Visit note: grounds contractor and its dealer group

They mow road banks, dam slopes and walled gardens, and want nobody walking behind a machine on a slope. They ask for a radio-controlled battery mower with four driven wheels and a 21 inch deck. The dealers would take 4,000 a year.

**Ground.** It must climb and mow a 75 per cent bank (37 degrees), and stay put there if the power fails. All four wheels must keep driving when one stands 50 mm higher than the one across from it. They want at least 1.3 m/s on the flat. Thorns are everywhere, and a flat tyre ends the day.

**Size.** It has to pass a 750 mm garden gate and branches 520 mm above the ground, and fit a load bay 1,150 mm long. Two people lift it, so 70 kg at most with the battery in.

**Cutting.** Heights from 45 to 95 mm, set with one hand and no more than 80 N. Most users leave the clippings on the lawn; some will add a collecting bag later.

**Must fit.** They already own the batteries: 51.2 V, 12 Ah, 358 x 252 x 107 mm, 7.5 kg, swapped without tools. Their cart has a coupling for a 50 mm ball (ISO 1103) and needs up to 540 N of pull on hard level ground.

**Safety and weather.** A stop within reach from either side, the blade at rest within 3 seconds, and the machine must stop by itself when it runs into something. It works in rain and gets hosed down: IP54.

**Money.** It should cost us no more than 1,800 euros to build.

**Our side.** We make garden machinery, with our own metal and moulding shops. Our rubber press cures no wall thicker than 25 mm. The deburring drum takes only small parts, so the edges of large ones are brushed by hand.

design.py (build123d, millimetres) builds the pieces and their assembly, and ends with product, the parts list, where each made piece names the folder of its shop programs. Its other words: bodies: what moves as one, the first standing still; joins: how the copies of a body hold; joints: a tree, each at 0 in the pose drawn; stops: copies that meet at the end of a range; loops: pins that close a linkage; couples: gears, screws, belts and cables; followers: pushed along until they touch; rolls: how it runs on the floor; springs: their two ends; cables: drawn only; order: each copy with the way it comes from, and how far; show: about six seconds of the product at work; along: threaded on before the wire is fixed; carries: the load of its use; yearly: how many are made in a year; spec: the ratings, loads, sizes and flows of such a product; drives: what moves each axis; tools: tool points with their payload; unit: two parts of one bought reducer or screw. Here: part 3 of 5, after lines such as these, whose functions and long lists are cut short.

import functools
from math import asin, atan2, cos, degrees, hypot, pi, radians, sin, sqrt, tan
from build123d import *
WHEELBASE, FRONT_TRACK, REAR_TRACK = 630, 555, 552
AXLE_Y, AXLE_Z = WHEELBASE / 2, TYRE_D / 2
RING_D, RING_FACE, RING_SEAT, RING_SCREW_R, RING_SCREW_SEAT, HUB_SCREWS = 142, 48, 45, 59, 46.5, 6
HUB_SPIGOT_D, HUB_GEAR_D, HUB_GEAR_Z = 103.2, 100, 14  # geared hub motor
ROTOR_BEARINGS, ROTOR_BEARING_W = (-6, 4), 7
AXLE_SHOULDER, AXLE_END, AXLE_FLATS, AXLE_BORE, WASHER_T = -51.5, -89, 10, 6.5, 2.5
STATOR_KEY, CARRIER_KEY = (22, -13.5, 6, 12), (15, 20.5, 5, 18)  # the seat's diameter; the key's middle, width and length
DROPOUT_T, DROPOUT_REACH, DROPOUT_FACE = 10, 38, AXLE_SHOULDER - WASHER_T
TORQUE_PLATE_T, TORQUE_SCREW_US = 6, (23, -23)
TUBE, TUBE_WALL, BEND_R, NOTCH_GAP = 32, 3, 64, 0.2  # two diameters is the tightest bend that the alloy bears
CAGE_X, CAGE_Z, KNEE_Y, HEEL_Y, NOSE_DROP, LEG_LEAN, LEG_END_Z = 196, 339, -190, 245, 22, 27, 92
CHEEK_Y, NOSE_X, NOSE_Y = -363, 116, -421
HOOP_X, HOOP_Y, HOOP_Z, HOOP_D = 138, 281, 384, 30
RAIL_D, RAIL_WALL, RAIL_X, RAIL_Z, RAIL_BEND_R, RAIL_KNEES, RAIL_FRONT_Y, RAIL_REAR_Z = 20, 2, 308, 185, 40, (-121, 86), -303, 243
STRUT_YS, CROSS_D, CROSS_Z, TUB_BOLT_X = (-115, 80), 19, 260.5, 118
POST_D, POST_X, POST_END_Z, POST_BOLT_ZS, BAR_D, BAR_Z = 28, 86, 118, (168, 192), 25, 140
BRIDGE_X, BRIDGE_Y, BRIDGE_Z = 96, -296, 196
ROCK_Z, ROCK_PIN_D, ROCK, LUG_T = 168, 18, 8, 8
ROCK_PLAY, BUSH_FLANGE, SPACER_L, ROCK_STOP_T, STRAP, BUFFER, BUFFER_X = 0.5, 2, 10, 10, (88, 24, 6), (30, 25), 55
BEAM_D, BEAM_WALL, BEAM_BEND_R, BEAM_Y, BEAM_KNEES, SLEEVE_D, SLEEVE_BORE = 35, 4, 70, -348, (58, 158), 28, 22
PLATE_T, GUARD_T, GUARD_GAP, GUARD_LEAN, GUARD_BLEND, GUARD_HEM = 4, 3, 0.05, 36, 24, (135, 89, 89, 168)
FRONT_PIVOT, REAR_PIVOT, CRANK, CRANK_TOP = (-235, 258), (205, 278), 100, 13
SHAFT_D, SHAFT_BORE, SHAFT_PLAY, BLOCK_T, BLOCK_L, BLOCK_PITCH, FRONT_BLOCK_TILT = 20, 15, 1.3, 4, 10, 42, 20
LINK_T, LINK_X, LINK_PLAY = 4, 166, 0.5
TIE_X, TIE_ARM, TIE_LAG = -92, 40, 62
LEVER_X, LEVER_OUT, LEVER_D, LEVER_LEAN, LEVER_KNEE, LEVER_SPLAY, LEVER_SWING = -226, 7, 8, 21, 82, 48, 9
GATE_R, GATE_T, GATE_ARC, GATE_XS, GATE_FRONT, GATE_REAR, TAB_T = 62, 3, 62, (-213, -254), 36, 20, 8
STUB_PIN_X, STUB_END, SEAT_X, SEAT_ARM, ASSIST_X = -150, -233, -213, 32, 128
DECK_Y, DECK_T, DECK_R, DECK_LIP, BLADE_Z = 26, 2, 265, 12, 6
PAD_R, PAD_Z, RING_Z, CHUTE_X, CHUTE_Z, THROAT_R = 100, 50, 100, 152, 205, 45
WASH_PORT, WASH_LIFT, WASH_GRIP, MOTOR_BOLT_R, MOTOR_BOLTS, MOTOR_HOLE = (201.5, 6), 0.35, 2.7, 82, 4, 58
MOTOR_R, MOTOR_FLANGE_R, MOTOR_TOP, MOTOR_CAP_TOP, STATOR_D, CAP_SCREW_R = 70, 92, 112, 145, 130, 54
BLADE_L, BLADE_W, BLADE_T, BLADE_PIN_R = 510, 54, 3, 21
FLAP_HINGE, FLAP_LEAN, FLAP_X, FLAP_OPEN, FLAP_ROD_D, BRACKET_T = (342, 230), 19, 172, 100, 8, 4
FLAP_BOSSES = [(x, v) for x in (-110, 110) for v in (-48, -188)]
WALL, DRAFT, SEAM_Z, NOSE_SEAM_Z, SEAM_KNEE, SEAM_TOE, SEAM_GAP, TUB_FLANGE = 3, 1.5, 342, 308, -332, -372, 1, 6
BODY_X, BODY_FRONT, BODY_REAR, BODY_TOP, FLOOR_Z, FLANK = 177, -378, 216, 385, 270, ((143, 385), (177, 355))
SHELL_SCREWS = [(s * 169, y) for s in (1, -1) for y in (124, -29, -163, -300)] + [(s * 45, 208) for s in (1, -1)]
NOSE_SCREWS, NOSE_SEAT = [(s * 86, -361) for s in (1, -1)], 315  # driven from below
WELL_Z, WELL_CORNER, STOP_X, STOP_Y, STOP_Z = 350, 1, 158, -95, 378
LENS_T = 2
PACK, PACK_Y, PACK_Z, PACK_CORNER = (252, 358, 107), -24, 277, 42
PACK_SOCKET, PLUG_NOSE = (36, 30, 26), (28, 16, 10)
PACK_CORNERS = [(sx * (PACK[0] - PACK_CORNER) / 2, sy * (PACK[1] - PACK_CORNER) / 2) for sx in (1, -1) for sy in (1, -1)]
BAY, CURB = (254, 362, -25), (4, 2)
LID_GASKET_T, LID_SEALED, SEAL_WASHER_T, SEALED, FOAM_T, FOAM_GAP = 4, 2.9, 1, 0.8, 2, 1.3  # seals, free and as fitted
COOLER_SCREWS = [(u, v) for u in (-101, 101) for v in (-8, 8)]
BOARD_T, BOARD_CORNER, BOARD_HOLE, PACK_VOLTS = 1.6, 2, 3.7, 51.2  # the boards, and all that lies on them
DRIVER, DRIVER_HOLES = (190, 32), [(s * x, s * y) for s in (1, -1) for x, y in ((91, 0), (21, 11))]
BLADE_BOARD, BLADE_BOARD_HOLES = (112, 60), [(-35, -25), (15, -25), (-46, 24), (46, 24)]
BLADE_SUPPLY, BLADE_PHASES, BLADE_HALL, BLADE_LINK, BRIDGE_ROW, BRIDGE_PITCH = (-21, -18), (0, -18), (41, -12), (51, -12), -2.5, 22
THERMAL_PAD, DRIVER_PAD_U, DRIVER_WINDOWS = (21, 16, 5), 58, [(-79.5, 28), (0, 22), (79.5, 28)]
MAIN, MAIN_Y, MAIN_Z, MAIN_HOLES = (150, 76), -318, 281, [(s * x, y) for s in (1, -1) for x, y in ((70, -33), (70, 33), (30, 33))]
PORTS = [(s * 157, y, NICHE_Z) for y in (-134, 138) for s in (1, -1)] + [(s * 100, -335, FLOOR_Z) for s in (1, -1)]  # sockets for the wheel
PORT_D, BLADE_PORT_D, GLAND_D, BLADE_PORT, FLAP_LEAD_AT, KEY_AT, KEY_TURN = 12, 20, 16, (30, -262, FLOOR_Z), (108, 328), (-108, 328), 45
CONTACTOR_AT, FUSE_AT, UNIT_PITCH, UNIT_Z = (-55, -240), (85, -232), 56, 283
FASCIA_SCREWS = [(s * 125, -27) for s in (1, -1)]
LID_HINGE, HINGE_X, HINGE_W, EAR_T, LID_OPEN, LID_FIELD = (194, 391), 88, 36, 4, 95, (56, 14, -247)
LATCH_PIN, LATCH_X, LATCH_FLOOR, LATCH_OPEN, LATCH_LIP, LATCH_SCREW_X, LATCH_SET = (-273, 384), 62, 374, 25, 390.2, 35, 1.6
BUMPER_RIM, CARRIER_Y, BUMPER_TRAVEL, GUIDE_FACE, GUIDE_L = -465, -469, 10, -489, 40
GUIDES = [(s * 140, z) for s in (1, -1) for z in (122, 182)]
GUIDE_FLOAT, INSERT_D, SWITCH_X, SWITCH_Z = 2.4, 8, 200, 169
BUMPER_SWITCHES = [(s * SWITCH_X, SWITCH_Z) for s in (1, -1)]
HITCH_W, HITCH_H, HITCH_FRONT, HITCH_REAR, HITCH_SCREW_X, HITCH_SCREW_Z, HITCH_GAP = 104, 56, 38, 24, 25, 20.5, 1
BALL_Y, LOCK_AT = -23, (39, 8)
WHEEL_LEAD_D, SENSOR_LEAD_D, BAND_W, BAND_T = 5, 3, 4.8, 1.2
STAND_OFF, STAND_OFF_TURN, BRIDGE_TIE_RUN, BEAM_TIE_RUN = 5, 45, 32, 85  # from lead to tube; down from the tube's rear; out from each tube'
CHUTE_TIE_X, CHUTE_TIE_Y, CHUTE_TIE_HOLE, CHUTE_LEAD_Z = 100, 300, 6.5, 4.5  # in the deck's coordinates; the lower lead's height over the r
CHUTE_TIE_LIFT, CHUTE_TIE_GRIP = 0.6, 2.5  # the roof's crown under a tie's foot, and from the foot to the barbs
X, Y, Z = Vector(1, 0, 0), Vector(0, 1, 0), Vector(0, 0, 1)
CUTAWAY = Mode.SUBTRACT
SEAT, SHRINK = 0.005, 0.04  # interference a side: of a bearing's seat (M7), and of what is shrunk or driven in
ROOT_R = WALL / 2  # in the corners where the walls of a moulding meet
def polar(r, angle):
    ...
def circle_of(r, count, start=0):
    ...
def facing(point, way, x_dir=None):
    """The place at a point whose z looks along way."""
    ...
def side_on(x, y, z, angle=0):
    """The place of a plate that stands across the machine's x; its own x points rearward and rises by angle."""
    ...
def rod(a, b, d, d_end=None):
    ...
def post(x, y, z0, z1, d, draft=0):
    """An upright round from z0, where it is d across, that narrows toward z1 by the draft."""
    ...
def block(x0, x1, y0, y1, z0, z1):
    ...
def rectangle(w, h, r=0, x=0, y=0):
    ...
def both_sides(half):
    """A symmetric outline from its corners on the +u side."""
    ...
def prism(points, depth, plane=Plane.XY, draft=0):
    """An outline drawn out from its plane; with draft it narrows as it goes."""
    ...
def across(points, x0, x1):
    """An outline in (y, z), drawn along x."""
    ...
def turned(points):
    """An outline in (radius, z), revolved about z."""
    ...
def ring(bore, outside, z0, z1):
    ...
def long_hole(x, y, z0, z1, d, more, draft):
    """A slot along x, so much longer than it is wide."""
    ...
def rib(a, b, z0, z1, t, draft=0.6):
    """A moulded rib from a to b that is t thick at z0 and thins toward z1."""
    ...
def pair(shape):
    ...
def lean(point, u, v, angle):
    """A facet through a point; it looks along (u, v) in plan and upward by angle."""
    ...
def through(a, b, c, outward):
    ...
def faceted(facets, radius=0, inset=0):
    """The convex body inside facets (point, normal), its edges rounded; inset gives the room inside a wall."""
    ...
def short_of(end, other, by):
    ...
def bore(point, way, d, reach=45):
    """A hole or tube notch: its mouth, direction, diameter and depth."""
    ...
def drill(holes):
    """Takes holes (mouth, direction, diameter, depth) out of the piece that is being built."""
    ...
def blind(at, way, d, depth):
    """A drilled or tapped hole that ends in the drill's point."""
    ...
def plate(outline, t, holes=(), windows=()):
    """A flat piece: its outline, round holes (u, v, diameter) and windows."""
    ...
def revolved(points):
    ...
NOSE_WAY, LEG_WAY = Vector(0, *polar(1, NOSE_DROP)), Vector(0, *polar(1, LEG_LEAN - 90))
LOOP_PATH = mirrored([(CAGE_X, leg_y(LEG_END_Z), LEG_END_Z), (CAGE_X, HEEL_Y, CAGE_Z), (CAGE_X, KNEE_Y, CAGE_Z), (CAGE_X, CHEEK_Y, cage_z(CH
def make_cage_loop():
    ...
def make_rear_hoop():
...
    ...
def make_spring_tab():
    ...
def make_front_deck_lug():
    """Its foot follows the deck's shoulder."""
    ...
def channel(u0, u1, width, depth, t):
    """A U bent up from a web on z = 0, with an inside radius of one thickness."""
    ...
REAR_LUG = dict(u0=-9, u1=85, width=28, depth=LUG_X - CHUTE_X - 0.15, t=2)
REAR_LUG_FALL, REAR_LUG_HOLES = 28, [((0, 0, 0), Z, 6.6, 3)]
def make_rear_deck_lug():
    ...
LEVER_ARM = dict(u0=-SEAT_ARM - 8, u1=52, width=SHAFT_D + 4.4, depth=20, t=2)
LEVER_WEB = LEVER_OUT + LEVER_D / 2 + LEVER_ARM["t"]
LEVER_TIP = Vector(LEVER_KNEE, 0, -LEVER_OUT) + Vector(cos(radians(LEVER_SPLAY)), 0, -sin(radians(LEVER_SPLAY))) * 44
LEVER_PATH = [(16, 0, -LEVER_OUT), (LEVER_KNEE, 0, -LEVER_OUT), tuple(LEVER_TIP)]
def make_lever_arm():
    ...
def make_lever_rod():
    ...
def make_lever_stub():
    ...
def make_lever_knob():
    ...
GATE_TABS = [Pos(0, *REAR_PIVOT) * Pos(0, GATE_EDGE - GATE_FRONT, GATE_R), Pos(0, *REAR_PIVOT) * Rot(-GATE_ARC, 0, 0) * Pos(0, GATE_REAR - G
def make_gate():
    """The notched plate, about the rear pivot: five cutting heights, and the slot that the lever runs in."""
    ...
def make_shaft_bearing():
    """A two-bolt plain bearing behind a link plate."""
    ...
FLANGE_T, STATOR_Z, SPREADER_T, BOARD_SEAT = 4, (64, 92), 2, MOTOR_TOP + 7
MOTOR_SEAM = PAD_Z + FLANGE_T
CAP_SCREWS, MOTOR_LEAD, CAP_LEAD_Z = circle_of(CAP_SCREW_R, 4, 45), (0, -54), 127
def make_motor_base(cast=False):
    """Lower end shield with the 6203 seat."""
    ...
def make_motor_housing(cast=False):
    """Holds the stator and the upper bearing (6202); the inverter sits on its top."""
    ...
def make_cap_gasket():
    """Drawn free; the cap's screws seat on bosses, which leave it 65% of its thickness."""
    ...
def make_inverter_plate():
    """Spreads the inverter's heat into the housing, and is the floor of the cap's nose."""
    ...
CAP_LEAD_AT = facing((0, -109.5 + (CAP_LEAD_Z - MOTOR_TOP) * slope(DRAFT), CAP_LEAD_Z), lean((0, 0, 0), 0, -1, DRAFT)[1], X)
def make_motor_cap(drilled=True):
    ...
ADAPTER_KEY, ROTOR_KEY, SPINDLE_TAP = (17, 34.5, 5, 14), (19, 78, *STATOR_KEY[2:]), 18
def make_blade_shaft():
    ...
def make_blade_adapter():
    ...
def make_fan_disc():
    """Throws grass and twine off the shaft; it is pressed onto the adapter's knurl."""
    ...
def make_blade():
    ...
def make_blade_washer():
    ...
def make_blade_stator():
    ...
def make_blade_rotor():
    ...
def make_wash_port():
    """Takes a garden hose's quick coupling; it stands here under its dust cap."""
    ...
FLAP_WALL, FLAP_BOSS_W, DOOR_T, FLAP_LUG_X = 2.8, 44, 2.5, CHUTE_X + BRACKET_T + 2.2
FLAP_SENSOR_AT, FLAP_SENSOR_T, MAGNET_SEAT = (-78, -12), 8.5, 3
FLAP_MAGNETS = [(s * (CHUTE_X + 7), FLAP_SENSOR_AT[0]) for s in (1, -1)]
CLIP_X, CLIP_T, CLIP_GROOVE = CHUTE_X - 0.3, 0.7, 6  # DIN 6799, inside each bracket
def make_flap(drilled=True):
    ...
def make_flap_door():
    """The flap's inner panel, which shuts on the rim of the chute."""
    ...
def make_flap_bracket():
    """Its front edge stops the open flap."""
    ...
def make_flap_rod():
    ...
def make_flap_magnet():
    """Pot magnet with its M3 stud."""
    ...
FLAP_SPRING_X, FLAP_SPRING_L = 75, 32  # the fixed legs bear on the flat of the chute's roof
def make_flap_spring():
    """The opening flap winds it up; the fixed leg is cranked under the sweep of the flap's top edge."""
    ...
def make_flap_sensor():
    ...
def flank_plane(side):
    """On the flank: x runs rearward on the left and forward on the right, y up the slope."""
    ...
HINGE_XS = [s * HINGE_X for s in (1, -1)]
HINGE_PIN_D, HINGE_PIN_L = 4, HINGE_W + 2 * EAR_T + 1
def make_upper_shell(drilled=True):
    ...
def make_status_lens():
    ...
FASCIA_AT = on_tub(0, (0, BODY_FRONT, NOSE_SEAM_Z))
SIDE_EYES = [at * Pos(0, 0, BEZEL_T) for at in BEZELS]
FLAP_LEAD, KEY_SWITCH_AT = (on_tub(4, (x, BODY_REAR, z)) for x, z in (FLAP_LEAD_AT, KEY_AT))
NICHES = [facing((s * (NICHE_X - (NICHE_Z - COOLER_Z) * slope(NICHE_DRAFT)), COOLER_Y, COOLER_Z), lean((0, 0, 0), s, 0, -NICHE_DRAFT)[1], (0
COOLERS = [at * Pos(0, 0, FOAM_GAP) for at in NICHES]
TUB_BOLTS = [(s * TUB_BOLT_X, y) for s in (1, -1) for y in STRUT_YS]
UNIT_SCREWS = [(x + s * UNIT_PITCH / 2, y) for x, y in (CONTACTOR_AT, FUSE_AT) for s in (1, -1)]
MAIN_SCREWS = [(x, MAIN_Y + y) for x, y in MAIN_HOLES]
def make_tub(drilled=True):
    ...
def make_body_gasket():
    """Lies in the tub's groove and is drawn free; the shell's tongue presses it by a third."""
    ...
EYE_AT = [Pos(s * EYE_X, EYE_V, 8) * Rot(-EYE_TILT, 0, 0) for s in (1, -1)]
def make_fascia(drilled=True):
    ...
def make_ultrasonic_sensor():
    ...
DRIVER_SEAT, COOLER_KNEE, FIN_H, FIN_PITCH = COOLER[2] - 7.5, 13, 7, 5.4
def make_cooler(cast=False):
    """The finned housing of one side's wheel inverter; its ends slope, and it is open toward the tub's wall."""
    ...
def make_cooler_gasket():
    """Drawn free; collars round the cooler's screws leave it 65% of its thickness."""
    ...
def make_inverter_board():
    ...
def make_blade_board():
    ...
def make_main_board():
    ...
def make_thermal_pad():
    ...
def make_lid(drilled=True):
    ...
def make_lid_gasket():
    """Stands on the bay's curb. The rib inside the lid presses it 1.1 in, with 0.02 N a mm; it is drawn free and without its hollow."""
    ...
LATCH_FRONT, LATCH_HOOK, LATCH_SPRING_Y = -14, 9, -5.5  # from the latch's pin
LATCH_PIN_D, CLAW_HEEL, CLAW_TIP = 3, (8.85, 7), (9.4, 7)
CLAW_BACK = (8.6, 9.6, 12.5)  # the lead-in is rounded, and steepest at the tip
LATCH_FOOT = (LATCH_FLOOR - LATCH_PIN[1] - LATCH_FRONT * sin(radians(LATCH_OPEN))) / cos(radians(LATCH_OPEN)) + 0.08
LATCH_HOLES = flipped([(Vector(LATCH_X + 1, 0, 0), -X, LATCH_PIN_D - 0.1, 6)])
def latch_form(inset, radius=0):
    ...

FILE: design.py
def make_latch(drilled=True):
    """The lid, pressed down on its gasket by hand, pushes the sloping claw aside, which then drops behind the ridge on its lip; two lugs stop it on the bracket."""
    top = LATCH_HOOK + 2.5
    with BuildPart() as p:
        add(latch_form(0))
        add(latch_form(2.5, 2.5 + ROOT_R), mode=CUTAWAY)
        add(latch_form(0) & block(-LATCH_X, LATCH_X, 5.5, 12, 6, top))
        add(across([(-20, LATCH_FOOT), (4.5, LATCH_FOOT), (5.5, LATCH_HOOK), (6.35, LATCH_HOOK), CLAW_HEEL, CLAW_TIP, CLAW_BACK, (6.8, top + 0.2), (-20, top + 0.2)], -80, 80), mode=Mode.INTERSECT)
        add([rib((4 - LATCH_X, v), (LATCH_X - 4, v), top - 0.2, top + 0.9, 1.8, 15) for v in (-11, -7, -3, 1)])
        add(pair(rib((LATCH_X - 7, 3.6), (LATCH_X - 1.5, 3.6), LATCH_HOOK + 0.5, LATCH_FLOOR + LATCH_BRACKET["depth"] - LATCH_PIN[1], 1.8, 1)))
        add(post(0, LATCH_SPRING_Y, LATCH_HOOK + 0.5, LATCH_HOOK - 5, 3.8, 3))
        if drilled:
            drill(LATCH_HOLES)
    return p.part


LATCH_BRACKET = dict(u0=-7.5, u1=7.5, width=2 * LATCH_X - 6, depth=14, t=1.5)
LATCH_BRACKET_HOLES = [hole for s in (1, -1) for hole in (((0, s * LATCH_SCREW_X, 0), Z, 2.7, 3), ((1, s * (LATCH_X - 3), LATCH_PIN[1] - LATCH_FLOOR), -Y * s, LATCH_PIN_D + 0.2, 3))]


def make_latch_bracket():
    with BuildPart() as p:
        add(channel(**LATCH_BRACKET))
        drill(LATCH_BRACKET_HOLES)
    return p.part


def make_latch_pin():
    """Knurled at the end that goes in last."""
    with BuildPart() as p:
        add(post(0, 0, -LATCH_X, LATCH_X, LATCH_PIN_D))
    return p.part


# ---------------------------------------------------------------- bumper: x across, y up; z forward from the shell's rim, rearward on the carrier
BUMPER_AT, CARRIER_AT = facing((0, BUMPER_RIM, 0), -Y, X), facing((0, CARRIER_Y, 0), Y, -X)
BUMPER_OUTLINE, BUMPER_DEPTH, BUMPER_BROW = [(162, 86), (321, 108), (321, 182), (250, 224), (162, 214)], 38, (19, 12)
BUMPER_FOOT = (88, 37)  # the underside's height at the rim, and its rise, which clears the foot of a bank


@functools.cache
def bumper_form(inset):
    """A flat middle, and two wings that sweep back and rise to their tips."""
    sides = [lean((*a, 0), b[1] - a[1], a[0] - b[0], 7) for a, b in zip(BUMPER_OUTLINE, BUMPER_OUTLINE[1:])]
    (end, _), (tip, top), (knee, high), (drop, back) = *BUMPER_OUTLINE[2:], BUMPER_BROW
    face = through((knee, 0, BUMPER_DEPTH), (knee, 1, BUMPER_DEPTH), (end, 0, 23), Z)
    brow = through((knee, high - drop, BUMPER_DEPTH), (knee, high - 3, BUMPER_DEPTH - back), (tip, top - 3, 20), Z)
    with BuildPart(mode=Mode.PRIVATE) as form:
        add(faceted([*sides, face, brow, lean((0, BUMPER_FOOT[0], 0), 0, -1, BUMPER_FOOT[1]), lean((0, 0, -30), 1, 0, -90), lean((knee - 30, 0, 0), -1, 0, 0)], 7, inset))
        split(bisect_by=Plane.YZ.offset(knee))
        extrude(form.faces().sort_by(Axis.X)[0], amount=knee, dir=-X)
        mirror(about=Plane.YZ)
    return form.part


def make_bumper_shell():
    inner, stop = BUMPER_DEPTH - 2, BUMPER_RIM - CARRIER_Y + BUMPER_TRAVEL
    inside = [*(post(u, v, inner, BUMPER_RIM - GUIDE_FACE, 14.4, 1) for u, v in GUIDES), *(rib((u, 125), (u, 180), inner, stop, 2.2) for u in (-228, -70, 70, 228)), *(rib((u, v - 8), (u, v + 8), inner, 22, 2.6) for u, v in BUMPER_SWITCHES)]
    with BuildPart() as p:
        add(bumper_form(0))
        add(bumper_form(WALL), mode=CUTAWAY)
        add([feature & bumper_form(WALL / 2) for feature in inside])
        add([post(u, v, 20, inner - 0.5, INSERT_D) for u, v in GUIDES], mode=CUTAWAY)
        split(bisect_by=Plane.XY)
    return p.part


SADDLE_SEAT, SADDLE_V, SADDLE_W, CLAMP_T = NOSE_Y - POST_D / 2 - CARRIER_Y, (156, 205), 46, 3
GUIDE_END = GUIDE_FACE + GUIDE_L - CARRIER_Y


def saddle_form(inset):
    low, high = SADDLE_V
    box = prism(rectangle(SADDLE_W - 2 * inset, high - low - 2 * inset, 4.5 - inset, POST_X, (low + high) / 2), SADDLE_SEAT + POST_D / 2 - 1 - inset, draft=1.5)
    seat = rod((POST_X, low - 1, SADDLE_SEAT + POST_D / 2), (POST_X, high + 1, SADDLE_SEAT + POST_D / 2), POST_D + 2 * inset)
    pad = rib((POST_X, low), (POST_X, high), SADDLE_SEAT + 3, SADDLE_SEAT - inset - 0.2, 11.5, 3)
    return pair(box - [seat, pad] if inset else box - seat)


def make_post_clamp():
    """The rear half of a saddle; z runs rearward from the middle of the post."""
    r, w, long = POST_D / 2, SADDLE_W / 2 - 1, SADDLE_V[1] - SADDLE_V[0] - 3
    with BuildPart() as p:
        add(prism(both_sides([(w, 1), (w - 0.1, 4), (r + 2.5, 4, 1), (r + 1, 11, 8), (7, r + CLAMP_T, 3)]), -long, Plane.XZ.offset(long / 2)))
        add(prism(rectangle(2 * w + 0.4, long, 1), 30, draft=1), mode=Mode.INTERSECT)
        drill([bore((0, 0, 0), Y, POST_D, long)])
        add([post(0, z - sum(SADDLE_V) / 2, 5, 20, 7, 1) for z in POST_BOLT_ZS], mode=CUTAWAY)
    return p.part


def guide_sleeves(z0, z1, d, draft):
    """Round at one end of the carrier and long at the other, so that the shell can grow with heat."""
    return [post(u, v, z0, z1, d, draft) if u > 0 else long_hole(u, v, z0, z1, d, GUIDE_FLOAT, draft) for u, v in GUIDES]


def make_bumper_carrier():
    """Ribbed plate behind the shell: saddles for the nose posts, sleeves for the guides, holes for the switches."""
    low, high = SADDLE_V
    web = prism(both_sides([(215, 2), (136, 26), (POST_X + 21, SADDLE_SEAT + 3), (POST_X - 21, SADDLE_SEAT + 3), (36, 22)]), -12, Plane.XZ.offset(6))
    section = across(both_sides([(3.2, WALL - 1), (3.2, WALL), (1.6, WALL, ROOT_R), (1, 45)]), -230, 230)
    webs = [Pos(0, v, 0) * (web & section) for v in (low + 2, high - 2)]
    ribs = [*(rib((s * 145, 180), (s * 295, 180), 2, 15, 2.2, 1) for s in (1, -1)), rib((-250, 108), (250, 108), 2, 15, 2.2, 1), rib((-305, 138), (305, 138), 2, 15, 2.2, 1),
            *(rib((s * u, 107.5), (s * u, 202.5), 2.5, 14, 2.2, 1) for s in (1, -1) for u in (30, 118, 170, 228))]
    with BuildPart() as p:
        add(prism(both_sides([(238, 105, 5), (312, 115, 5), (312, 177, 5), (248, 214, 5), (162, 207)]), WALL, draft=2))
        add([*saddle_form(0), *guide_sleeves(1.5, GUIDE_END, 14, 1)])
        fillet(p.edges(Select.NEW).filter_by(lambda e: abs(e.center().Z - WALL) < 0.01), ROOT_R)
        add(ribs)
        add(webs)
        add(saddle_form(WALL), mode=CUTAWAY)
        add([rod((s * POST_X, 140, SADDLE_SEAT + POST_D / 2), (s * POST_X, 220, SADDLE_SEAT + POST_D / 2), POST_D) for s in (1, -1)], mode=CUTAWAY)
        add([*guide_sleeves(-1, GUIDE_END + 1, 8.8, 0.5), *(post(u, v, -1, 4, 12.4, 1) for u, v in BUMPER_SWITCHES),
             *(post(s * POST_X, v, SADDLE_SEAT - 4, SADDLE_SEAT + 2, 6.8, 1) for s in (1, -1) for v in POST_BOLT_ZS)], mode=CUTAWAY)
    return p.part


def make_bumper_switch():
    return revolved([(3.05, -2), (8, -2), (8, 0), (6, 0), (6, 26), (0, 26), (0, 18), (3.05, 18)])


def make_switch_plunger():
    return revolved([(0, 0), (3, 0, 1), (3, 24), (0, 24)])


# ---------------------------------------------------------------- tow hitch, about the middle of the hoop
HITCH_SCREWS = [(sx * HITCH_SCREW_X, sz * HITCH_SCREW_Z) for sx in (1, -1) for sz in (1, -1)]
HITCH_CORNER, HITCH_SINK, HITCH_TAP, BALL_TAP = 4, 7, 17, 27


def hitch_half(y0, y1):
    """A length of extrusion with half of the hoop's bore."""
    with BuildPart(mode=Mode.PRIVATE) as half:
        add(across([(y, s * HITCH_H / 2, HITCH_CORNER * (abs(y) > HITCH_GAP)) for y, s in ((y0, -1), (y1, -1), (y1, 1), (y0, 1))], -HITCH_W / 2, HITCH_W / 2))
        drill([bore((0, 0, 0), X, HOOP_D, HITCH_W)])
    return half.part


def make_hitch_block():
    with BuildPart() as p:
        add(hitch_half(-HITCH_FRONT, -HITCH_GAP))
        drill([((x, -HITCH_FRONT, z), Y, d, depth) for x, z in HITCH_SCREWS for d, depth in ((6.6, HITCH_FRONT), (11, HITCH_SINK))])
        add(blind((0, BALL_Y, HITCH_H / 2), -Z, 12, BALL_TAP), mode=CUTAWAY)
    return p.part


def make_hitch_clamp():
    with BuildPart() as p:
        add(hitch_half(HITCH_GAP, HITCH_REAR))
        drill([((*LOCK_AT, HITCH_H / 2), -Z, 8, HITCH_H / 2 - 6)])
        add([blind((x, HITCH_GAP, z), Y, 6, HITCH_TAP) for x, z in HITCH_SCREWS], mode=CUTAWAY)
    return p.part


def make_tow_ball():
    """50 mm ball to ISO 1103, with its flat top."""
    with BuildPart() as p:
        with Locations((0, 0, 33)):
            Sphere(25)
        split(bisect_by=Plane.XY.offset(55.5), keep=Keep.BOTTOM)
        add(turned([(0, -20), (6, -20), (6, 0), (16, 0), (16, 16), (0, 16)]))
    return p.part


LOCK_TIP = sqrt((HOOP_D / 2) ** 2 - (LOCK_AT[1] - 4) ** 2) - HITCH_H / 2


def make_lock_knob():
    return revolved([(0, LOCK_TIP), (4, LOCK_TIP), (4, 1), (9, 1), (8, 10, 4), (13.5, 16, 2), (13, 23, 3), (0, 24)])


# ---------------------------------------------------------------- bought units
def plug_nose(grow):
    w, length, h = PLUG_NOSE
    return prism(rectangle(w + 2 * grow, length + 2 * grow, 4 + grow, 0, PACK_SOCKET[1] - length / 2 - 4), -h)


def make_battery_pack():
    w, length, h = PACK
    with BuildPart() as p:
        add(prism(rectangle(w - 6, length - 6, 16), h))
        add([prism(rectangle(PACK_CORNER, PACK_CORNER, 12, *at), h) for at in PACK_CORNERS])
        add(prism(rectangle(30, 210, 14), 6, Plane.XY.offset(h)))
        add([block(s * (w / 2 - 5), s * w, y, y + 6, 25, 75) for s in (1, -1) for y in range(-123, 124, 16)], mode=CUTAWAY)
        with Locations((0, -length / 2, h - PACK_SOCKET[2])):
            add([block(-PACK_SOCKET[0] / 2, PACK_SOCKET[0] / 2, 0, PACK_SOCKET[1], 0, PACK_SOCKET[2]), plug_nose(0)], mode=CUTAWAY)
    return p.part


PLUG_CORES, PLUG_CORE_Z = [(10, 7), (-10, 7), (0, 3)], 14  # plus, minus and the signal lead: x and diameter


def make_pack_plug():
    """Goes in from above and is pulled by its rib; its leads leave forward."""
    w, length, h = PACK_SOCKET
    with BuildPart() as p:
        add([block(0.3 - w / 2, w / 2 - 0.3, 3, length - 0.3, 0, h), block(-14, 14, 14, 19, h, h + 8), plug_nose(SHRINK)])
        drill([((x, 0, PLUG_CORE_Z), Y, d + 0.6, length - 4) for x, d in PLUG_CORES])
    return p.part


def eared_box(w, length, h):
    with BuildPart() as p:
        add(plate(rectangle(UNIT_PITCH + 12, 16, 4), 2, [(s * UNIT_PITCH / 2, 0, 3.8) for s in (1, -1)]))
        add(prism(rectangle(w, length, 3), h))
    return p.part


def make_contactor():
    return eared_box(44, 40, 48)


def make_fuse_holder():
    return eared_box(44, 22, 24)


def make_stop_switch():
    """22 mm panel unit with its contact block."""
    return revolved([(0, -34), (10.5, -34), (10.5, -16), (11, -16), (11, SEALED), (15, SEALED), (15, 6), (8.05, 6), (8.05, -6), (0, -6)])


def make_stop_head():
    return revolved([(0, -2), (8, -2), (8, 10), (15, 10), (15, 17), (20, 17), (20, 22, 2), (0, 24)])


def make_stop_nut():
    return revolved([(11, 0), (13, 0), (13, 5), (11, 5)])


def make_key_switch():
    """Its barrel rests at off and on, and springs back from start."""
    return revolved([(0, -22), (6, -22), (6, 0), (7.5, 0), (7, 2.5), (4.05, 2.5), (4.05, -12), (0, -12)])


def make_safety_key():
    """Drawn in one with the barrel, at on; it comes out at off."""
    with BuildPart() as p:
        add(post(0, 0, -12, 2.5, 8))
        add(prism(both_sides([(3, 2.5), (3, 6), (10, 10, 3), (10, 24, 6)]), 3, Plane.XZ.offset(-1.5)))
    return p.part


def make_light_strip():
    return plate(rectangle(100, 10), 2.5)


def panel_socket(d):
    """Sealed under its flange. Each lead is drawn in one through its socket and plug."""
    with BuildPart() as p:
        add([hexagon(d + 3, 0, 3), post(0, 0, 0, -9, d)])
        add([post(0, 0, 3, -4, d - 2), post(0, 0, 0, -9, d / 2 + 0.6)], mode=CUTAWAY)
    return p.part


def lead_plug(d):
    """Moulded onto its lead, with a screw lock; the small one passes an axle's nut and dropout."""
    r, lead_r = d / 2 - 1, d / 4 + 0.3
    return revolved([(lead_r, -4), (r, -4), (r, 16), (lead_r + 0.8, 22), (lead_r, 22)])


def make_cable_gland():
    r = GLAND_D / 2
    with BuildPart() as p:
        add([hexagon(19, 0, 3.5), turned([(0, -8), (r, -8), (r, 5.5), (10.6, 5.5), (10.6, 19), (7.6, 25), (0, 25)])])
        add(post(0, 0, -8, 25, 10), mode=CUTAWAY)
    return p.part


def tie_reach(tube_d):
    return tube_d / 2 + STAND_OFF + WHEEL_LEAD_D / 2


def stand_off_tie(tube_d):
    """Its band runs round the lead, which lies along z, through a spacer and round the tube."""
    eyes = [(0, WHEEL_LEAD_D), (-tie_reach(tube_d), tube_d)]
    with BuildPart() as p:
        with BuildSketch():
            with Locations((-(WHEEL_LEAD_D + STAND_OFF) / 2, 0)):
                Rectangle(STAND_OFF + 2 * BAND_T, WHEEL_LEAD_D + 3 * BAND_T)
            for band, mode in ((BAND_T, Mode.ADD), (0, CUTAWAY)):
                for x, d in eyes:
                    with Locations((x, 0)):
                        Circle(d / 2 + band, mode=mode)
        extrude(amount=BAND_W / 2, both=True)
    return p.part


def make_chute_tie():
    """Its arrowhead snaps through the chute's roof, and its band draws up on one lead or two."""
    stem, under = CHUTE_TIE_HOLE / 2 - 0.1, -CHUTE_TIE_GRIP
    with BuildPart() as p:
        add(turned([(0, under - 4), (stem - 1.2, under - 4), (stem + 0.6, under), (stem, under), (stem, 0), (7, 0), (7, 1), (4, CHUTE_LEAD_Z - 2), (0, CHUTE_LEAD_Z - 2)]))
        add(block(-1.5, 1.5, -5, 5, under - 4, 1), mode=CUTAWAY)
        with BuildSketch(Plane.YZ):
            with Locations((0, CHUTE_LEAD_Z + SENSOR_LEAD_D / 2)):
                SlotCenterToCenter(SENSOR_LEAD_D, SENSOR_LEAD_D + 2 * BAND_T, rotation=90)
                SlotCenterToCenter(SENSOR_LEAD_D, SENSOR_LEAD_D, rotation=90, mode=CUTAWAY)
        extrude(amount=BAND_W / 2, both=True)
    return p.part


def tube_plug(head, bore_d):
    """Its ribs are drawn as a plain tight shank."""
    r = bore_d / 2 + SHRINK
    return revolved([(0, -4), (head / 2, -4, 2), (head / 2, 0), (r, 0), (r, 13), (r - 1, 14), (r - 2, 14), (r - 2, 0), (0, 0)])


def make_rock_bush():
    return revolved([(ROCK_PIN_D / 2 + 0.02, -BUSH_FLANGE), (13, -BUSH_FLANGE), (13, 0), (SLEEVE_BORE / 2 + 0.02, 0), (SLEEVE_BORE / 2 + 0.02, 20), (ROCK_PIN_D / 2 + 0.02, 20)])


def make_rod_clip():
    with BuildPart() as p:
        add(ring(CLIP_GROOVE, 12, 0, CLIP_T))
        add(block(0, 7, -2.6, 2.6, 0, CLIP_T), mode=CUTAWAY)
    return p.part


def make_o_ring():
    with BuildPart() as p:
        Torus(51, 1)
    return p.part


# ---------------------------------------------------------------- standard parts
def tube_of(bore_d, outside, length):
    with BuildPart() as p:
        if bore_d:
            add(ring(bore_d, outside, 0, length))
        else:
            add(post(0, 0, 0, length, outside))
    return p.part


def coil(wire, outside, length):
    return tube_of(outside - 2 * wire, outside, length)


def make_insert():
    """Its knurl, 8.7 across, melts into the boss and is not drawn."""
    return revolved([(3, -9.5), (INSERT_D / 2 + SHRINK, -9.5), (INSERT_D / 2 + SHRINK, 0), (3, 0)])


def make_weld_nut():
    return plate(rectangle(10, 10, 1), 5, [(0, 0, 6)])


def hexagon(flats, z0, z1):
    return prism(circle_of(flats / sqrt(3), 6), z1 - z0, Plane.XY.offset(z0))

def cap_screw(d, length):
    head, key = {3: (5.5, 2.5), 4: (7, 3), 5: (8.5, 4), 6: (10, 5)}[d]
    with BuildPart() as p:
        add(turned([(0, -length), (0.4 * d, -length), (d / 2, 0.1 * d - length), (d / 2, 0), (head / 2, 0), (head / 2, 0.9 * d), (0.45 * head, d), (0, d)]))
        add(hexagon(key, 0.45 * d, d), mode=CUTAWAY)
    return p.part


def button_screw(d, length):
    head, high = 1.9 * d, 0.55 * d
    with BuildPart() as p:
        add(turned([(0, -length), (0.4 * d, -length), (d / 2, 0.1 * d - length), (d / 2, 0), (head / 2, 0), (head / 2, 0.15 * high), (0.45 * head, 0.4 * high), (0.2 * head + 0.3, high), (0, high)]))
        add(hexagon(0.6 * d, 0.3 * high, high), mode=CUTAWAY)
    return p.part


def tapping_screw(d, length):
    head, high = 1.9 * d, 0.83 * d
    with BuildPart() as p:
        add(turned([(0, -length), (0.1 * d, -length), (d / 2, 0.8 * d - length), (d / 2, 0), (head / 2, 0), (head / 2, 0.58 * high), (0.32 * head, high), (0, high)]))
        with PolarLocations(0, 2, angular_range=180):
            add(block(-0.45 * d, 0.45 * d, -0.4, 0.4, 0.5 * high, high), mode=CUTAWAY)
    return p.part


def hex_bolt(d, length, flats, high):
    with BuildPart() as p:
        add([hexagon(flats, 0, high), post(0, 0, 0, -length, d)])
    return p.part


def shoulder_screw(shoulder, thread):
    """M6, with a shoulder of 8."""
    with BuildPart() as p:
        add(turned([(0, -shoulder - thread), (3, -shoulder - thread), (3, -shoulder), (4, -shoulder), (4, 0), (6.5, 0), (6.5, 4), (0, 4)]))
        add(hexagon(4, 1.5, 4), mode=CUTAWAY)
    return p.part


def nut(d, flats, high, collar=0):
    with BuildPart() as p:
        add(hexagon(flats, 0, high))
        if collar:
            add(rod((0, 0, high), (0, 0, high + collar), 0.94 * flats, 0.8 * flats))
        add(post(0, 0, 0, high + collar, d), mode=CUTAWAY)
    return p.part


def bearing(bore_d, outside, width):
    """Inner and outer ring."""
    race = bore_d + 0.32 * (outside - bore_d)
    return tube_of(bore_d, race, width), tube_of(race + 0.1, outside, width)


# ---------------------------------------------------------------- places
SIDES = (1, -1)
ASSIST_SPRING, LEVER_SPRING, LATCH_SPRING, BUMPER_SPRING = (4, 26), (1.4, 13.4), (0.6, 5.4), (1, 11.2)  # wire and outside
DOWN = Rot(180, 0, 0)
WHEEL_NAMES = ["front left", "front right", "rear left", "rear right"]
WHEEL_CENTRES = [Vector(s * track / 2, y, AXLE_Z) for track, y in ((FRONT_TRACK, -AXLE_Y), (REAR_TRACK, AXLE_Y)) for s in SIDES]
AXLES = [facing(c, X * c.X, (Z if c.Y < 0 else Vector(0, *polar(1, LEG_LEAN))).cross(X * c.X)) for c in WHEEL_CENTRES]
WHEELS = [axle * Rot(0, 0, turn) for axle, turn in zip(AXLES, (48, 0, 14, 0))]
SHAFTS = [side_on(0, *pivot, LEVER_ANGLE) for pivot in (FRONT_PIVOT, REAR_PIVOT)]
BLOCKS = [facing((s * (CAGE_X - PLATE_T / 2), *pivot), -X * s, (0, *polar(1, tilt))) for pivot, tilt in ((FRONT_PIVOT, FRONT_BLOCK_TILT), (REAR_PIVOT, 0)) for s in SIDES]
EYES = [*(facing((s * LINK_X, *FRONT_EYE), -X * s) for s in SIDES), *(facing((s * LUG_X, *REAR_EYE), X * s, (0, *polar(1, -REAR_LUG_FALL))) for s in SIDES)]
TIE_PINS = [facing((TIE_X, *eye), -X) for eye in TIE_EYES]
LEVER_AT = side_on(LEVER_X, *REAR_PIVOT, LEVER_ANGLE)
SEAT_AT = side_on(SEAT_X, *swung(REAR_PIVOT, -SEAT_ARM, LEVER_ANGLE))
LEVER_SPRING_L = SEAT_X - LEVER_X + LEVER_WEB - LEVER_ARM["t"]
ASSIST_ENDS = [Vector(ASSIST_X + LINK_T / 2, *TIE_EYES[0]), Vector(ASSIST_X + LINK_T / 2, STRUT_YS[1], CROSS_Z - CROSS_D / 2 - 12)]
ASSIST_WAY = (ASSIST_ENDS[1] - ASSIST_ENDS[0]).normalized()
ASSIST_FROM = ASSIST_ENDS[0] + ASSIST_WAY * 9
ASSIST_L = round((ASSIST_ENDS[1] - ASSIST_ENDS[0]).length - 18)
FLAP = DECK_AT * FLAP_AT
BRACKETS = [FLAP * facing((x, 0, 0), X, Y) for x in (CHUTE_X + 0.2, -CHUTE_X - 0.2 - BRACKET_T)]
FLAP_SENSORS = [FLAP * facing((s * (CHUTE_X + 0.2 + BRACKET_T), *FLAP_SENSOR_AT), X * s, Y) for s in SIDES]
BLADE_AT = DECK_AT * Rot(0, 0, 30)
LATCH_AT = Pos(0, *LATCH_PIN)
LATCH_SPRING_L = LATCH_PIN[1] + LATCH_HOOK - LATCH_FLOOR - LATCH_BRACKET["t"]
LATCH_SCREWS = [Pos(s * LATCH_SCREW_X, LATCH_PIN[0] - 1, LATCH_FLOOR - WALL) * DOWN for s in SIDES]
HITCH_AT = Pos(0, HOOP_Y, HOOP_Z)
SHELL_SEATS = [*(Pos(*at, WELL_Z) for at in SHELL_SCREWS), *(Pos(*at, NOSE_SEAT) * DOWN for at in NOSE_SCREWS)]
STOPS = [Pos(s * STOP_X, STOP_Y, STOP_Z) for s in SIDES]
LENSES = [flank_plane(1).location * Pos(0, 0, -WALL - LENS_T), flank_plane(-1).location * Rot(0, 180, 0) * Pos(0, 0, WALL)]
INVERTERS, BLADE_BOARD_AT = [at * Pos(0, 0, DRIVER_SEAT) * DOWN for at in COOLERS], DECK_AT * Pos(0, 0, BOARD_SEAT)
THERMAL_PADS = [*(at * Pos(s * DRIVER_PAD_U, 0) * Rot(0, 0, 90) for at in INVERTERS for s in SIDES), *(BLADE_BOARD_AT * Pos(k * BRIDGE_PITCH, BRIDGE_ROW) for k in (-1, 0, 1))]
TORQUE_SEAT = DROPOUT_FACE - DROPOUT_T - TORQUE_PLATE_T
PORT_PLACES, BLADE_PORT_AT = [*(Pos(*at) * DOWN for at in PORTS), FLAP_LEAD], Pos(*BLADE_PORT) * DOWN
ROCK_AT = facing((0, NOSE_Y - LUG_T / 2, ROCK_Z), Y, X)
PLUG_AT = Pos(0, PACK_Y - PACK[1] / 2, PACK_Z + PACK[2] - PACK_SOCKET[2])


def tie_places(knee, end, run, tube_d):
    """Where the left and the right lead pass their ties on a straight run of tube; z looks outward along it."""
    places = []
    for s in SIDES:
        start, stop = (Vector(s * x, y, z) for x, y, z in (knee, end))
        way = (stop - start).normalized()
        rear = Z.cross(way).normalized() * s
        off = rear * cos(radians(STAND_OFF_TURN)) + rear.cross(way) * s * sin(radians(STAND_OFF_TURN))
        places.append(facing(start + way * run + off * tie_reach(tube_d), way, off))
    return places


BRIDGE_TIES, BEAM_TIES = tie_places(BRIDGE_KNEE, BRIDGE_ROOT, BRIDGE_TIE_RUN, BAR_D), tie_places(BEAM_PATH[2], BEAM_PATH[1], BEAM_TIE_RUN, BEAM_D)
CHUTE_TIES = [DECK_AT * Pos(at) for at in CHUTE_TIE_SEATS]


def copies(part, places):
    return [place * part for place in places]


def on_axles(part, z=0, places=AXLES):
    return copies(part, [at * Pos(0, 0, z) for at in places])


if __name__ == "__main__":
    lock_nut = {3: nut(3, 5.5, 2.4, 1.6), 5: nut(5, 8, 4.7, 1.5), 6: nut(6, 10, 5.2, 1.8), 12: nut(12, 18, 10.8, 3.6)}
    b6002, b6903, b6004, b6202, b6203 = bearing(15, 32, 9), bearing(17, 30, ROTOR_BEARING_W), bearing(20, 42, 12), bearing(15, 35, 11), bearing(17, 40, 12)
    assembly = Compound(children=[
        make_cage_loop(),  # Cage loop-1
        make_rear_hoop(),  # Rear hoop-1
        make_left_rail(),  # Left rail-1
        make_right_rail(),  # Right rail-1
        *copies(make_strut(), [facing((s * RAIL_X, y, RAIL_Z), (s * STRUT_WAY.X, 0, STRUT_WAY.Z), -Y * y) for s in SIDES for y in STRUT_YS]),  # Strut
        *copies(make_cross_tube(), [Pos(0, y, CROSS_Z) for y in STRUT_YS]),  # Cross tube
        make_axle_bridge(),  # Axle bridge-1
        *copies(make_nose_post(), [Pos(s * POST_X, NOSE_Y) for s in SIDES]),  # Nose post
        Pos(0, NOSE_Y, BAR_Z) * make_nose_bar(),  # Nose bar-1
        *copies(make_pivot_lug(), [facing((0, NOSE_Y + LUG_T / 2, ROCK_Z), -Y, X), facing((0, BRIDGE_Y - LUG_T / 2, ROCK_Z), Y, X)]),  # Pivot lug
        *on_axles(make_dropout(), DROPOUT_FACE - DROPOUT_T),  # Dropout
        *on_axles(make_torque_plate(), TORQUE_SEAT),  # Torque plate
        *copies(cap_screw(6, 16), [at * Pos(u, 0, TORQUE_SEAT) * DOWN for at in AXLES for u in TORQUE_SCREW_US]),  # Torque screw
        *copies(make_front_link_plate(), [side_on(s * CAGE_X - PLATE_T / 2, 0, 0) for s in SIDES]),  # Front link plate
        *copies(make_rear_link_plate(), [side_on(s * CAGE_X - PLATE_T / 2, 0, 0) for s in SIDES]),  # Rear link plate
        *copies(make_gate_tab(), [at * Pos(0, 0, -TAB_T) for at in GATE_TABS]),  # Gate tab
        side_on(ASSIST_X, STRUT_YS[1], CROSS_Z - CROSS_D / 2) * make_spring_tab(),  # Spring tab-1
        make_left_guard(),  # Left guard-1
        make_right_guard(),  # Right guard-1
        *copies(tube_plug(TUBE, TUBE - 2 * TUBE_WALL), [facing(end, -LEG_WAY) for end in (LOOP_PATH[0], LOOP_PATH[-1])]),  # Tube plug
        *copies(tube_plug(POST_D, POST_D - 2 * TUBE_WALL), [Pos(s * POST_X, NOSE_Y, POST_END_Z) for s in SIDES]),  # Post plug

        make_axle_beam(),  # Axle beam-1
        facing((0, SLEEVE_Y, ROCK_Z), Y) * make_pivot_sleeve(),  # Pivot sleeve-1
        Pos(0, 0, ROCK_Z - BEAM_D / 2 - ROCK_STOP_T) * make_rock_stop(),  # Rock stop-1
        Pos(0, BEAM_Y, ROCK_Z + BEAM_D / 2) * make_beam_strap(),  # Beam strap-1
        *copies(make_rock_buffer(), [Pos(*at, ROCK_Z - BEAM_D / 2) for at in BUFFERS]),  # Rock buffer
        *copies(make_rock_bush(), [facing((0, SLEEVE_Y, ROCK_Z), Y), facing((0, SLEEVE_Y + SLEEVE_L, ROCK_Z), -Y)]),  # Rock bush
        ROCK_AT * Pos(0, 0, LUG_T) * tube_of(13, 26, SPACER_L),  # Pivot spacer-1
        facing((0, ROCK_PIN_Y, ROCK_Z), Y) * make_pivot_pin(),  # Pivot pin-1
        *copies(tube_of(13, 24, WASHER_T), [ROCK_AT * Pos(0, 0, z) for z in (-WASHER_T, ROCK_GRIP - LUG_T - WASHER_T, ROCK_GRIP)]),  # Pivot washer
        ROCK_AT * Pos(0, 0, -WASHER_T) * DOWN * hex_bolt(12, 160, 18, 7.5),  # Pivot bolt-1
        ROCK_AT * Pos(0, 0, ROCK_GRIP + WASHER_T) * lock_nut[12],  # Pivot nut-1

        *on_axles(make_wheel_axle()),  # Wheel axle
        *on_axles(nut(14, 21, 12.8, 4.2), places=[at * Pos(0, 0, TORQUE_SEAT) * DOWN for at in AXLES]),  # Axle nut
        *on_axles(tube_of(15, 24, WASHER_T), DROPOUT_FACE),  # Axle washer
        *on_axles(tube_of(5, AXLE_BORE + 0.5, 12), AXLE_END),  # Lead seal
        *copies(parallel_key(*STATOR_KEY), [*(at * key_place(*STATOR_KEY) for at in AXLES), BLADE_AT * key_place(*ROTOR_KEY)]),  # Motor key
        *copies(parallel_key(*CARRIER_KEY), [at * key_place(*CARRIER_KEY) for at in AXLES]),  # Carrier key
        *on_axles(make_brake_body()),  # Brake body
        *on_axles(make_brake_disc()),  # Brake disc
        *on_axles(make_wheel_stator()),  # Wheel stator
        *on_axles(make_wheel_rotor()),  # Wheel rotor
        *copies(b6903[0], [at * Pos(0, 0, z) for z in ROTOR_BEARINGS for at in AXLES]),  # Rotor bearing inner
        *copies(b6903[1], [at * Pos(0, 0, z) for z in ROTOR_BEARINGS for at in AXLES]),  # Rotor bearing outer
        *on_axles(tube_of(17.1, 21, ROTOR_BEARINGS[1] - ROTOR_BEARINGS[0] - ROTOR_BEARING_W), ROTOR_BEARINGS[0] + ROTOR_BEARING_W),  # Rotor spacer
        *on_axles(make_sun_gear()),  # Sun gear
        *on_axles(make_planet_carrier()),  # Planet carrier
        *on_axles(make_ring_gear(), HUB_GEAR_Z),  # Ring gear
        *on_axles(b6002[0], 30),  # Cap bearing inner
        *on_axles(b6002[1], 30),  # Cap bearing outer
        *on_axles(b6004[0], COVER_BACK),  # Cover bearing inner
        *on_axles(b6004[1], COVER_BACK),  # Cover bearing outer
        *on_axles(tube_of(20, 35, 5), COVER_END + 1),  # Lip seal
        *on_axles(make_o_ring(), -36.4),  # Hub seal
        *copies(make_hub_shell(), WHEELS),  # Hub shell
        *copies(make_hub_cover(), WHEELS),  # Hub cover
        *copies(cap_screw(4, 12), [at * Pos(x, y, COVER_BACK) * DOWN for at in WHEELS for x, y in circle_of(RING_SCREW_R, HUB_SCREWS)]),  # Cover screw
        *copies(make_tyre_core(), WHEELS),  # Tyre core
        *copies(make_tyre(), WHEELS),  # Tyre
        *copies(make_rim_ring(), WHEELS),  # Rim ring
        *copies(button_screw(4, 20), [at * Pos(x, y, RING_SCREW_SEAT) for at in WHEELS for x, y in circle_of(RING_SCREW_R, HUB_SCREWS)]),  # Ring screw

        *copies(make_cross_shaft(), SHAFTS),  # Cross shaft
        *copies(tube_plug(16.4, SHAFT_BORE), [facing((s * SHAFT_END, *pivot), -X * s) for pivot, s in ((FRONT_PIVOT, 1), (FRONT_PIVOT, -1), (REAR_PIVOT, 1))]),  # Shaft plug
        *copies(make_front_crank(), [side_on(x, *FRONT_PIVOT, -DROP) for x in (LINK_X, -LINK_X - LINK_T)]),  # Front crank
        *copies(make_crank(), [side_on(x, *REAR_PIVOT, -DROP) for x in (LINK_X, -LINK_X - LINK_T)]),  # Crank
        *copies(make_tie_arm(), [side_on(TIE_X, *FRONT_PIVOT, TIE_ANGLE), side_on(ASSIST_X, *FRONT_PIVOT, TIE_ANGLE), side_on(TIE_X, *REAR_PIVOT, TIE_ANGLE)]),  # Tie arm
        side_on(SEAT_X, *REAR_PIVOT, LEVER_ANGLE + 180) * make_spring_seat(),  # Spring seat-1
        side_on(TIE_X - LINK_PLAY - LINK_T, *TIE_EYES[0], TIE_TILT) * make_tie_rod(),  # Tie rod-1
        *copies(make_shaft_bearing(), BLOCKS),  # Shaft bearing
        *copies(cap_screw(5, 16), [at * Pos(u, v, -PLATE_T) * DOWN for at in BLOCKS for u, v in circle_of(BLOCK_PITCH / 2, 2)]),  # Bearing screw
        *copies(lock_nut[5], [at * Pos(u, v, BLOCK_T) for at in BLOCKS for u, v in circle_of(BLOCK_PITCH / 2, 2)]),  # Bearing nut
        *copies(shoulder_screw(5, 11), [at * Pos(0, 0, 5) for at in [*EYES, *TIE_PINS]]),  # Link screw
        *copies(make_weld_nut(), [at * Pos(0, 0, -t) * DOWN for at, t in zip(EYES, (LINK_T, LINK_T, REAR_LUG["t"], REAR_LUG["t"]))]),  # Weld nut
        *copies(lock_nut[6], [at * Pos(0, 0, -LINK_T) * DOWN for at in TIE_PINS]),  # Link nut
        facing(ASSIST_FROM, ASSIST_WAY) * coil(*ASSIST_SPRING, ASSIST_L),  # Assist spring-1
        SHAFTS[1] * make_lever_stub(),  # Lever stub-1
        SHAFTS[1] * facing((0, SHAFT_D / 2, STUB_PIN_X), Y) * cap_screw(6, 30),  # Stub screw-1
        SHAFTS[1] * facing((0, -SHAFT_D / 2, STUB_PIN_X), -Y) * lock_nut[6],  # Stub nut-1
        LEVER_AT * Pos(0, 0, -LEVER_WEB) * make_lever_arm(),  # Lever arm-1
        LEVER_AT * make_lever_rod(),  # Lever rod-1
        LEVER_AT * facing(short_of(LEVER_PATH[2], LEVER_PATH[1], 14), LEVER_TIP - Vector(LEVER_PATH[1])) * make_lever_knob(),  # Lever knob-1
        LEVER_AT * facing((0, LEVER_ARM["width"] / 2, 0), Y) * cap_screw(6, 35),  # Lever screw-1
        LEVER_AT * facing((0, -LEVER_ARM["width"] / 2, 0), -Y) * lock_nut[6],  # Lever nut-1
        SEAT_AT * DOWN * cap_screw(6, 12),  # Seat screw-1
        SEAT_AT * Pos(0, 0, LINK_T) * lock_nut[6],  # Seat nut-1
        SEAT_AT * DOWN * coil(*LEVER_SPRING, LEVER_SPRING_L),  # Lever spring-1
        Pos(0, *REAR_PIVOT) * make_gate(),  # Gate-1
        *copies(button_screw(6, 10), [at * Pos(x, 0, GATE_T) for at in GATE_TABS for x in GATE_SCREW_XS]),  # Gate screw

        DECK_AT * make_deck(),  # Deck-1
        DECK_AT * Pos(0, 0, -CHUTE_T) * make_chute_floor(),  # Chute floor-1
        DECK_AT * Rot(0, 0, 90 - BAFFLE_TURN / 2) * make_baffle(),  # Baffle-1
        DECK_AT * make_mulch_plug(),  # Mulch plug-1
        *copies(make_front_deck_lug(), [DECK_AT * side_on(x, 0, 0) for x in (LUG_X - DECK_LUG_T, -LUG_X)]),  # Front deck lug
        *copies(make_rear_deck_lug(), [facing((s * LUG_X, *REAR_EYE), -X * s, (0, *polar(1, -REAR_LUG_FALL))) for s in SIDES]),  # Rear deck lug
        DECK_AT * facing(WASH_AT + WASH_WAY * WASH_LIFT, WASH_WAY) * make_wash_port(),  # Wash port-1
        DECK_AT * facing(WASH_AT - WASH_WAY * WASH_GRIP, -WASH_WAY) * lock_nut[12],  # Wash port nut-1
        DECK_AT * make_motor_base(),  # Motor base-1
        DECK_AT * make_motor_housing(),  # Motor housing-1
        DECK_AT * Pos(0, 0, MOTOR_TOP) * make_inverter_plate(),  # Inverter plate-1
        DECK_AT * make_motor_cap(),  # Motor cap-1
        DECK_AT * Pos(0, 0, MOTOR_TOP + SPREADER_T) * make_cap_gasket(),  # Cap gasket-1
        *copies(tube_of(3, 7, SEAL_WASHER_T), [DECK_AT * Pos(x, y, BOARD_SEAT + 2.5) for x, y in CAP_SCREWS]),  # Cap washer
        *copies(cap_screw(3, 10), [DECK_AT * Pos(x, y, BOARD_SEAT + 2.5 + SEALED) for x, y in CAP_SCREWS]),  # Cap screw
        DECK_AT * CAP_LEAD_AT * make_cable_gland(),  # Cap gland-1
        DECK_AT * CAP_LEAD_AT * Pos(0, 0, -2.5) * DOWN * nut(GLAND_D, 19, 4),  # Gland nut-1

        *copies(cap_screw(6, 20), [DECK_AT * Pos(x, y, MOTOR_SEAM + FLANGE_T) for x, y in MOTOR_SCREWS]),  # Motor screw
        *copies(lock_nut[6], [DECK_AT * Pos(x, y, PAD_Z - DECK_T) * DOWN for x, y in MOTOR_SCREWS]),  # Motor nut
        DECK_AT * make_blade_stator(),  # Blade stator-1
        BLADE_AT * make_blade_rotor(),  # Blade rotor-1
        BLADE_AT * make_blade_shaft(),  # Blade shaft-1
        DECK_AT * Pos(0, 0, 42) * b6203[0],  # Lower bearing inner-1
        DECK_AT * Pos(0, 0, 42) * b6203[1],  # Lower bearing outer-1
        DECK_AT * Pos(0, 0, 96) * b6202[0],  # Upper bearing inner-1
        DECK_AT * Pos(0, 0, 96) * b6202[1],  # Upper bearing outer-1
        BLADE_AT * key_place(*ADAPTER_KEY) * parallel_key(*ADAPTER_KEY),  # Adapter key-1
        BLADE_AT * make_blade_adapter(),  # Blade adapter-1
        BLADE_AT * make_fan_disc(),  # Fan disc-1
        *copies(tube_of(0, 6, 10), [BLADE_AT * Pos(x, y, BLADE_Z) for x, y in circle_of(BLADE_PIN_R, 2)]),  # Drive pin
        BLADE_AT * Pos(0, 0, BLADE_Z) * make_blade(),  # Blade-1
        BLADE_AT * Pos(0, 0, BLADE_Z - 3) * make_blade_washer(),  # Blade washer-1
        BLADE_AT * Pos(0, 0, BLADE_Z - 3) * DOWN * hex_bolt(10, 20, 16, 6.4),  # Blade bolt-1
        *copies(make_flap_bracket(), BRACKETS),  # Flap bracket
        FLAP * make_flap(),  # Flap-1
        FLAP * make_flap_door(),  # Flap door-1
        *copies(tapping_screw(4.2, 13), [FLAP * Pos(x, v, FLAP_BOSS_W - DOOR_T) * DOWN for x, v in FLAP_BOSSES]),  # Door screw
        FLAP * facing((0, 0, 0), X) * make_flap_rod(),  # Flap rod-1
        *copies(make_rod_clip(), [FLAP * facing((s * CLIP_X, 0, 0), -X * s, Z) for s in SIDES]),  # Rod clip
        *copies(make_flap_spring(), [FLAP * Pos(s * FLAP_SPRING_X, 0) for s in SIDES]),  # Flap spring
        *copies(make_flap_sensor(), FLAP_SENSORS),  # Flap sensor
        *copies(cap_screw(3, 12), [at * Pos(v, 0, FLAP_SENSOR_T) for at in FLAP_SENSORS for v in (-11, 11)]),  # Sensor screw
        *copies(make_flap_magnet(), [FLAP * Pos(x, v, MAGNET_SEAT) for x, v in FLAP_MAGNETS]),  # Flap magnet
        *copies(lock_nut[3], [FLAP * Pos(x, v, MAGNET_SEAT + DOOR_T) for x, v in FLAP_MAGNETS]),  # Magnet nut

        make_tub(),  # Tub-1
        *copies(tube_of(5, 12, SEAL_WASHER_T), [Pos(x, y, FLOOR_Z + WALL) for x, y in TUB_BOLTS]),  # Tub washer
        *copies(button_screw(5, 30), [Pos(x, y, FLOOR_Z + WALL + SEALED) for x, y in TUB_BOLTS]),  # Tub screw
        *copies(lock_nut[5], [Pos(x, y, CROSS_Z - CROSS_D / 2) * DOWN for x, y in TUB_BOLTS]),  # Tub nut
        make_body_gasket(),  # Body gasket-1
        make_upper_shell(),  # Upper shell-1
        *copies(tube_of(4.2, 9, SEAL_WASHER_T), SHELL_SEATS),  # Seal washer
        *copies(tapping_screw(4.2, 16), [at * Pos(0, 0, SEALED) for at in SHELL_SEATS]),  # Shell screw
        FASCIA_AT * make_fascia(),  # Fascia-1
        *copies(tapping_screw(2.9, 9.5), [FASCIA_AT * Pos(u, v, -WALL) * DOWN for u, v in FASCIA_SCREWS]),  # Fascia screw
        *copies(make_ultrasonic_sensor(), [*(FASCIA_AT * at for at in EYE_AT), *SIDE_EYES]),  # Ultrasonic sensor
        *copies(make_cooler(), COOLERS),  # Cooler
        *copies(make_cooler_gasket(), NICHES),  # Cooler gasket
        *copies(button_screw(4, 12), [at * Pos(u, v, -WALL) * DOWN for at in NICHES for u, v in COOLER_SCREWS]),  # Cooler screw
        *copies(make_inverter_board(), INVERTERS),  # Inverter board
        BLADE_BOARD_AT * make_blade_board(),  # Blade board-1
        *copies(make_thermal_pad(), [at * DOWN for at in THERMAL_PADS]),  # Thermal pad
        Pos(0, MAIN_Y, MAIN_Z) * make_main_board(),  # Main board-1
        *copies(cap_screw(3, 6), [*(at * Pos(u, v, BOARD_T) for at in INVERTERS for u, v in DRIVER_HOLES), *(BLADE_BOARD_AT * Pos(u, v, BOARD_T) for u, v in BLADE_BOARD_HOLES)]),  # Board screw
        Pos(*CONTACTOR_AT, UNIT_Z) * make_contactor(),  # Contactor-1
        Pos(*FUSE_AT, UNIT_Z) * make_fuse_holder(),  # Main fuse-1
        *copies(tapping_screw(3.5, 9.5), [*(Pos(x, y, UNIT_Z + 2) for x, y in UNIT_SCREWS), *(Pos(x, y, MAIN_Z + BOARD_T) for x, y in MAIN_SCREWS)]),  # Unit screw
        *copies(panel_socket(PORT_D), PORT_PLACES),  # Lead socket
        *copies(nut(PORT_D, 15, 4), [at * Pos(0, 0, -WALL) * DOWN for at in PORT_PLACES]),  # Socket nut
        *copies(lead_plug(PORT_D), PORT_PLACES),  # Lead plug
        BLADE_PORT_AT * panel_socket(BLADE_PORT_D),  # Blade socket-1
        BLADE_PORT_AT * Pos(0, 0, -WALL) * DOWN * nut(BLADE_PORT_D, 24, 4),  # Blade socket nut-1
        BLADE_PORT_AT * lead_plug(BLADE_PORT_D),  # Blade plug-1
        *copies(stand_off_tie(BAR_D), BRIDGE_TIES),  # Bridge cable tie
        *copies(stand_off_tie(BEAM_D), BEAM_TIES),  # Beam cable tie
        *copies(make_chute_tie(), CHUTE_TIES),  # Chute cable tie
        Pos(0, PACK_Y, PACK_Z) * make_battery_pack(),  # Battery pack-1
        PLUG_AT * make_pack_plug(),  # Pack plug-1
        KEY_SWITCH_AT * make_key_switch(),  # Key switch-1
        KEY_SWITCH_AT * make_safety_key(),  # Safety key-1
        *copies(make_stop_switch(), STOPS),  # Stop switch
        *copies(tube_of(22, 29, SEAL_WASHER_T), STOPS),  # Stop washer
        *copies(make_stop_head(), STOPS),  # Stop head
        *copies(make_stop_nut(), [at * Pos(0, 0, -WALL) * DOWN for at in STOPS]),  # Stop nut
        *copies(make_status_lens(), LENSES),  # Status lens
        *copies(make_light_strip(), [flank_plane(s).location * Pos(s * 50, -19, -WALL - 4.5) for s in SIDES]),  # Light strip
        Pos(0, 0, BODY_TOP + CURB[1]) * make_lid_gasket(),  # Lid gasket-1
        make_lid(),  # Lid-1
        *copies(tube_of(0, HINGE_PIN_D, HINGE_PIN_L), [facing((x - HINGE_PIN_L / 2, *LID_HINGE), X) for x in HINGE_XS]),  # Hinge pin
        LATCH_AT * make_latch(),  # Latch-1
        Pos(0, LATCH_PIN[0] - 1, LATCH_FLOOR) * Rot(0, 0, 90) * make_latch_bracket(),  # Latch bracket-1
        LATCH_AT * facing((0, 0, 0), X) * make_latch_pin(),  # Latch pin-1
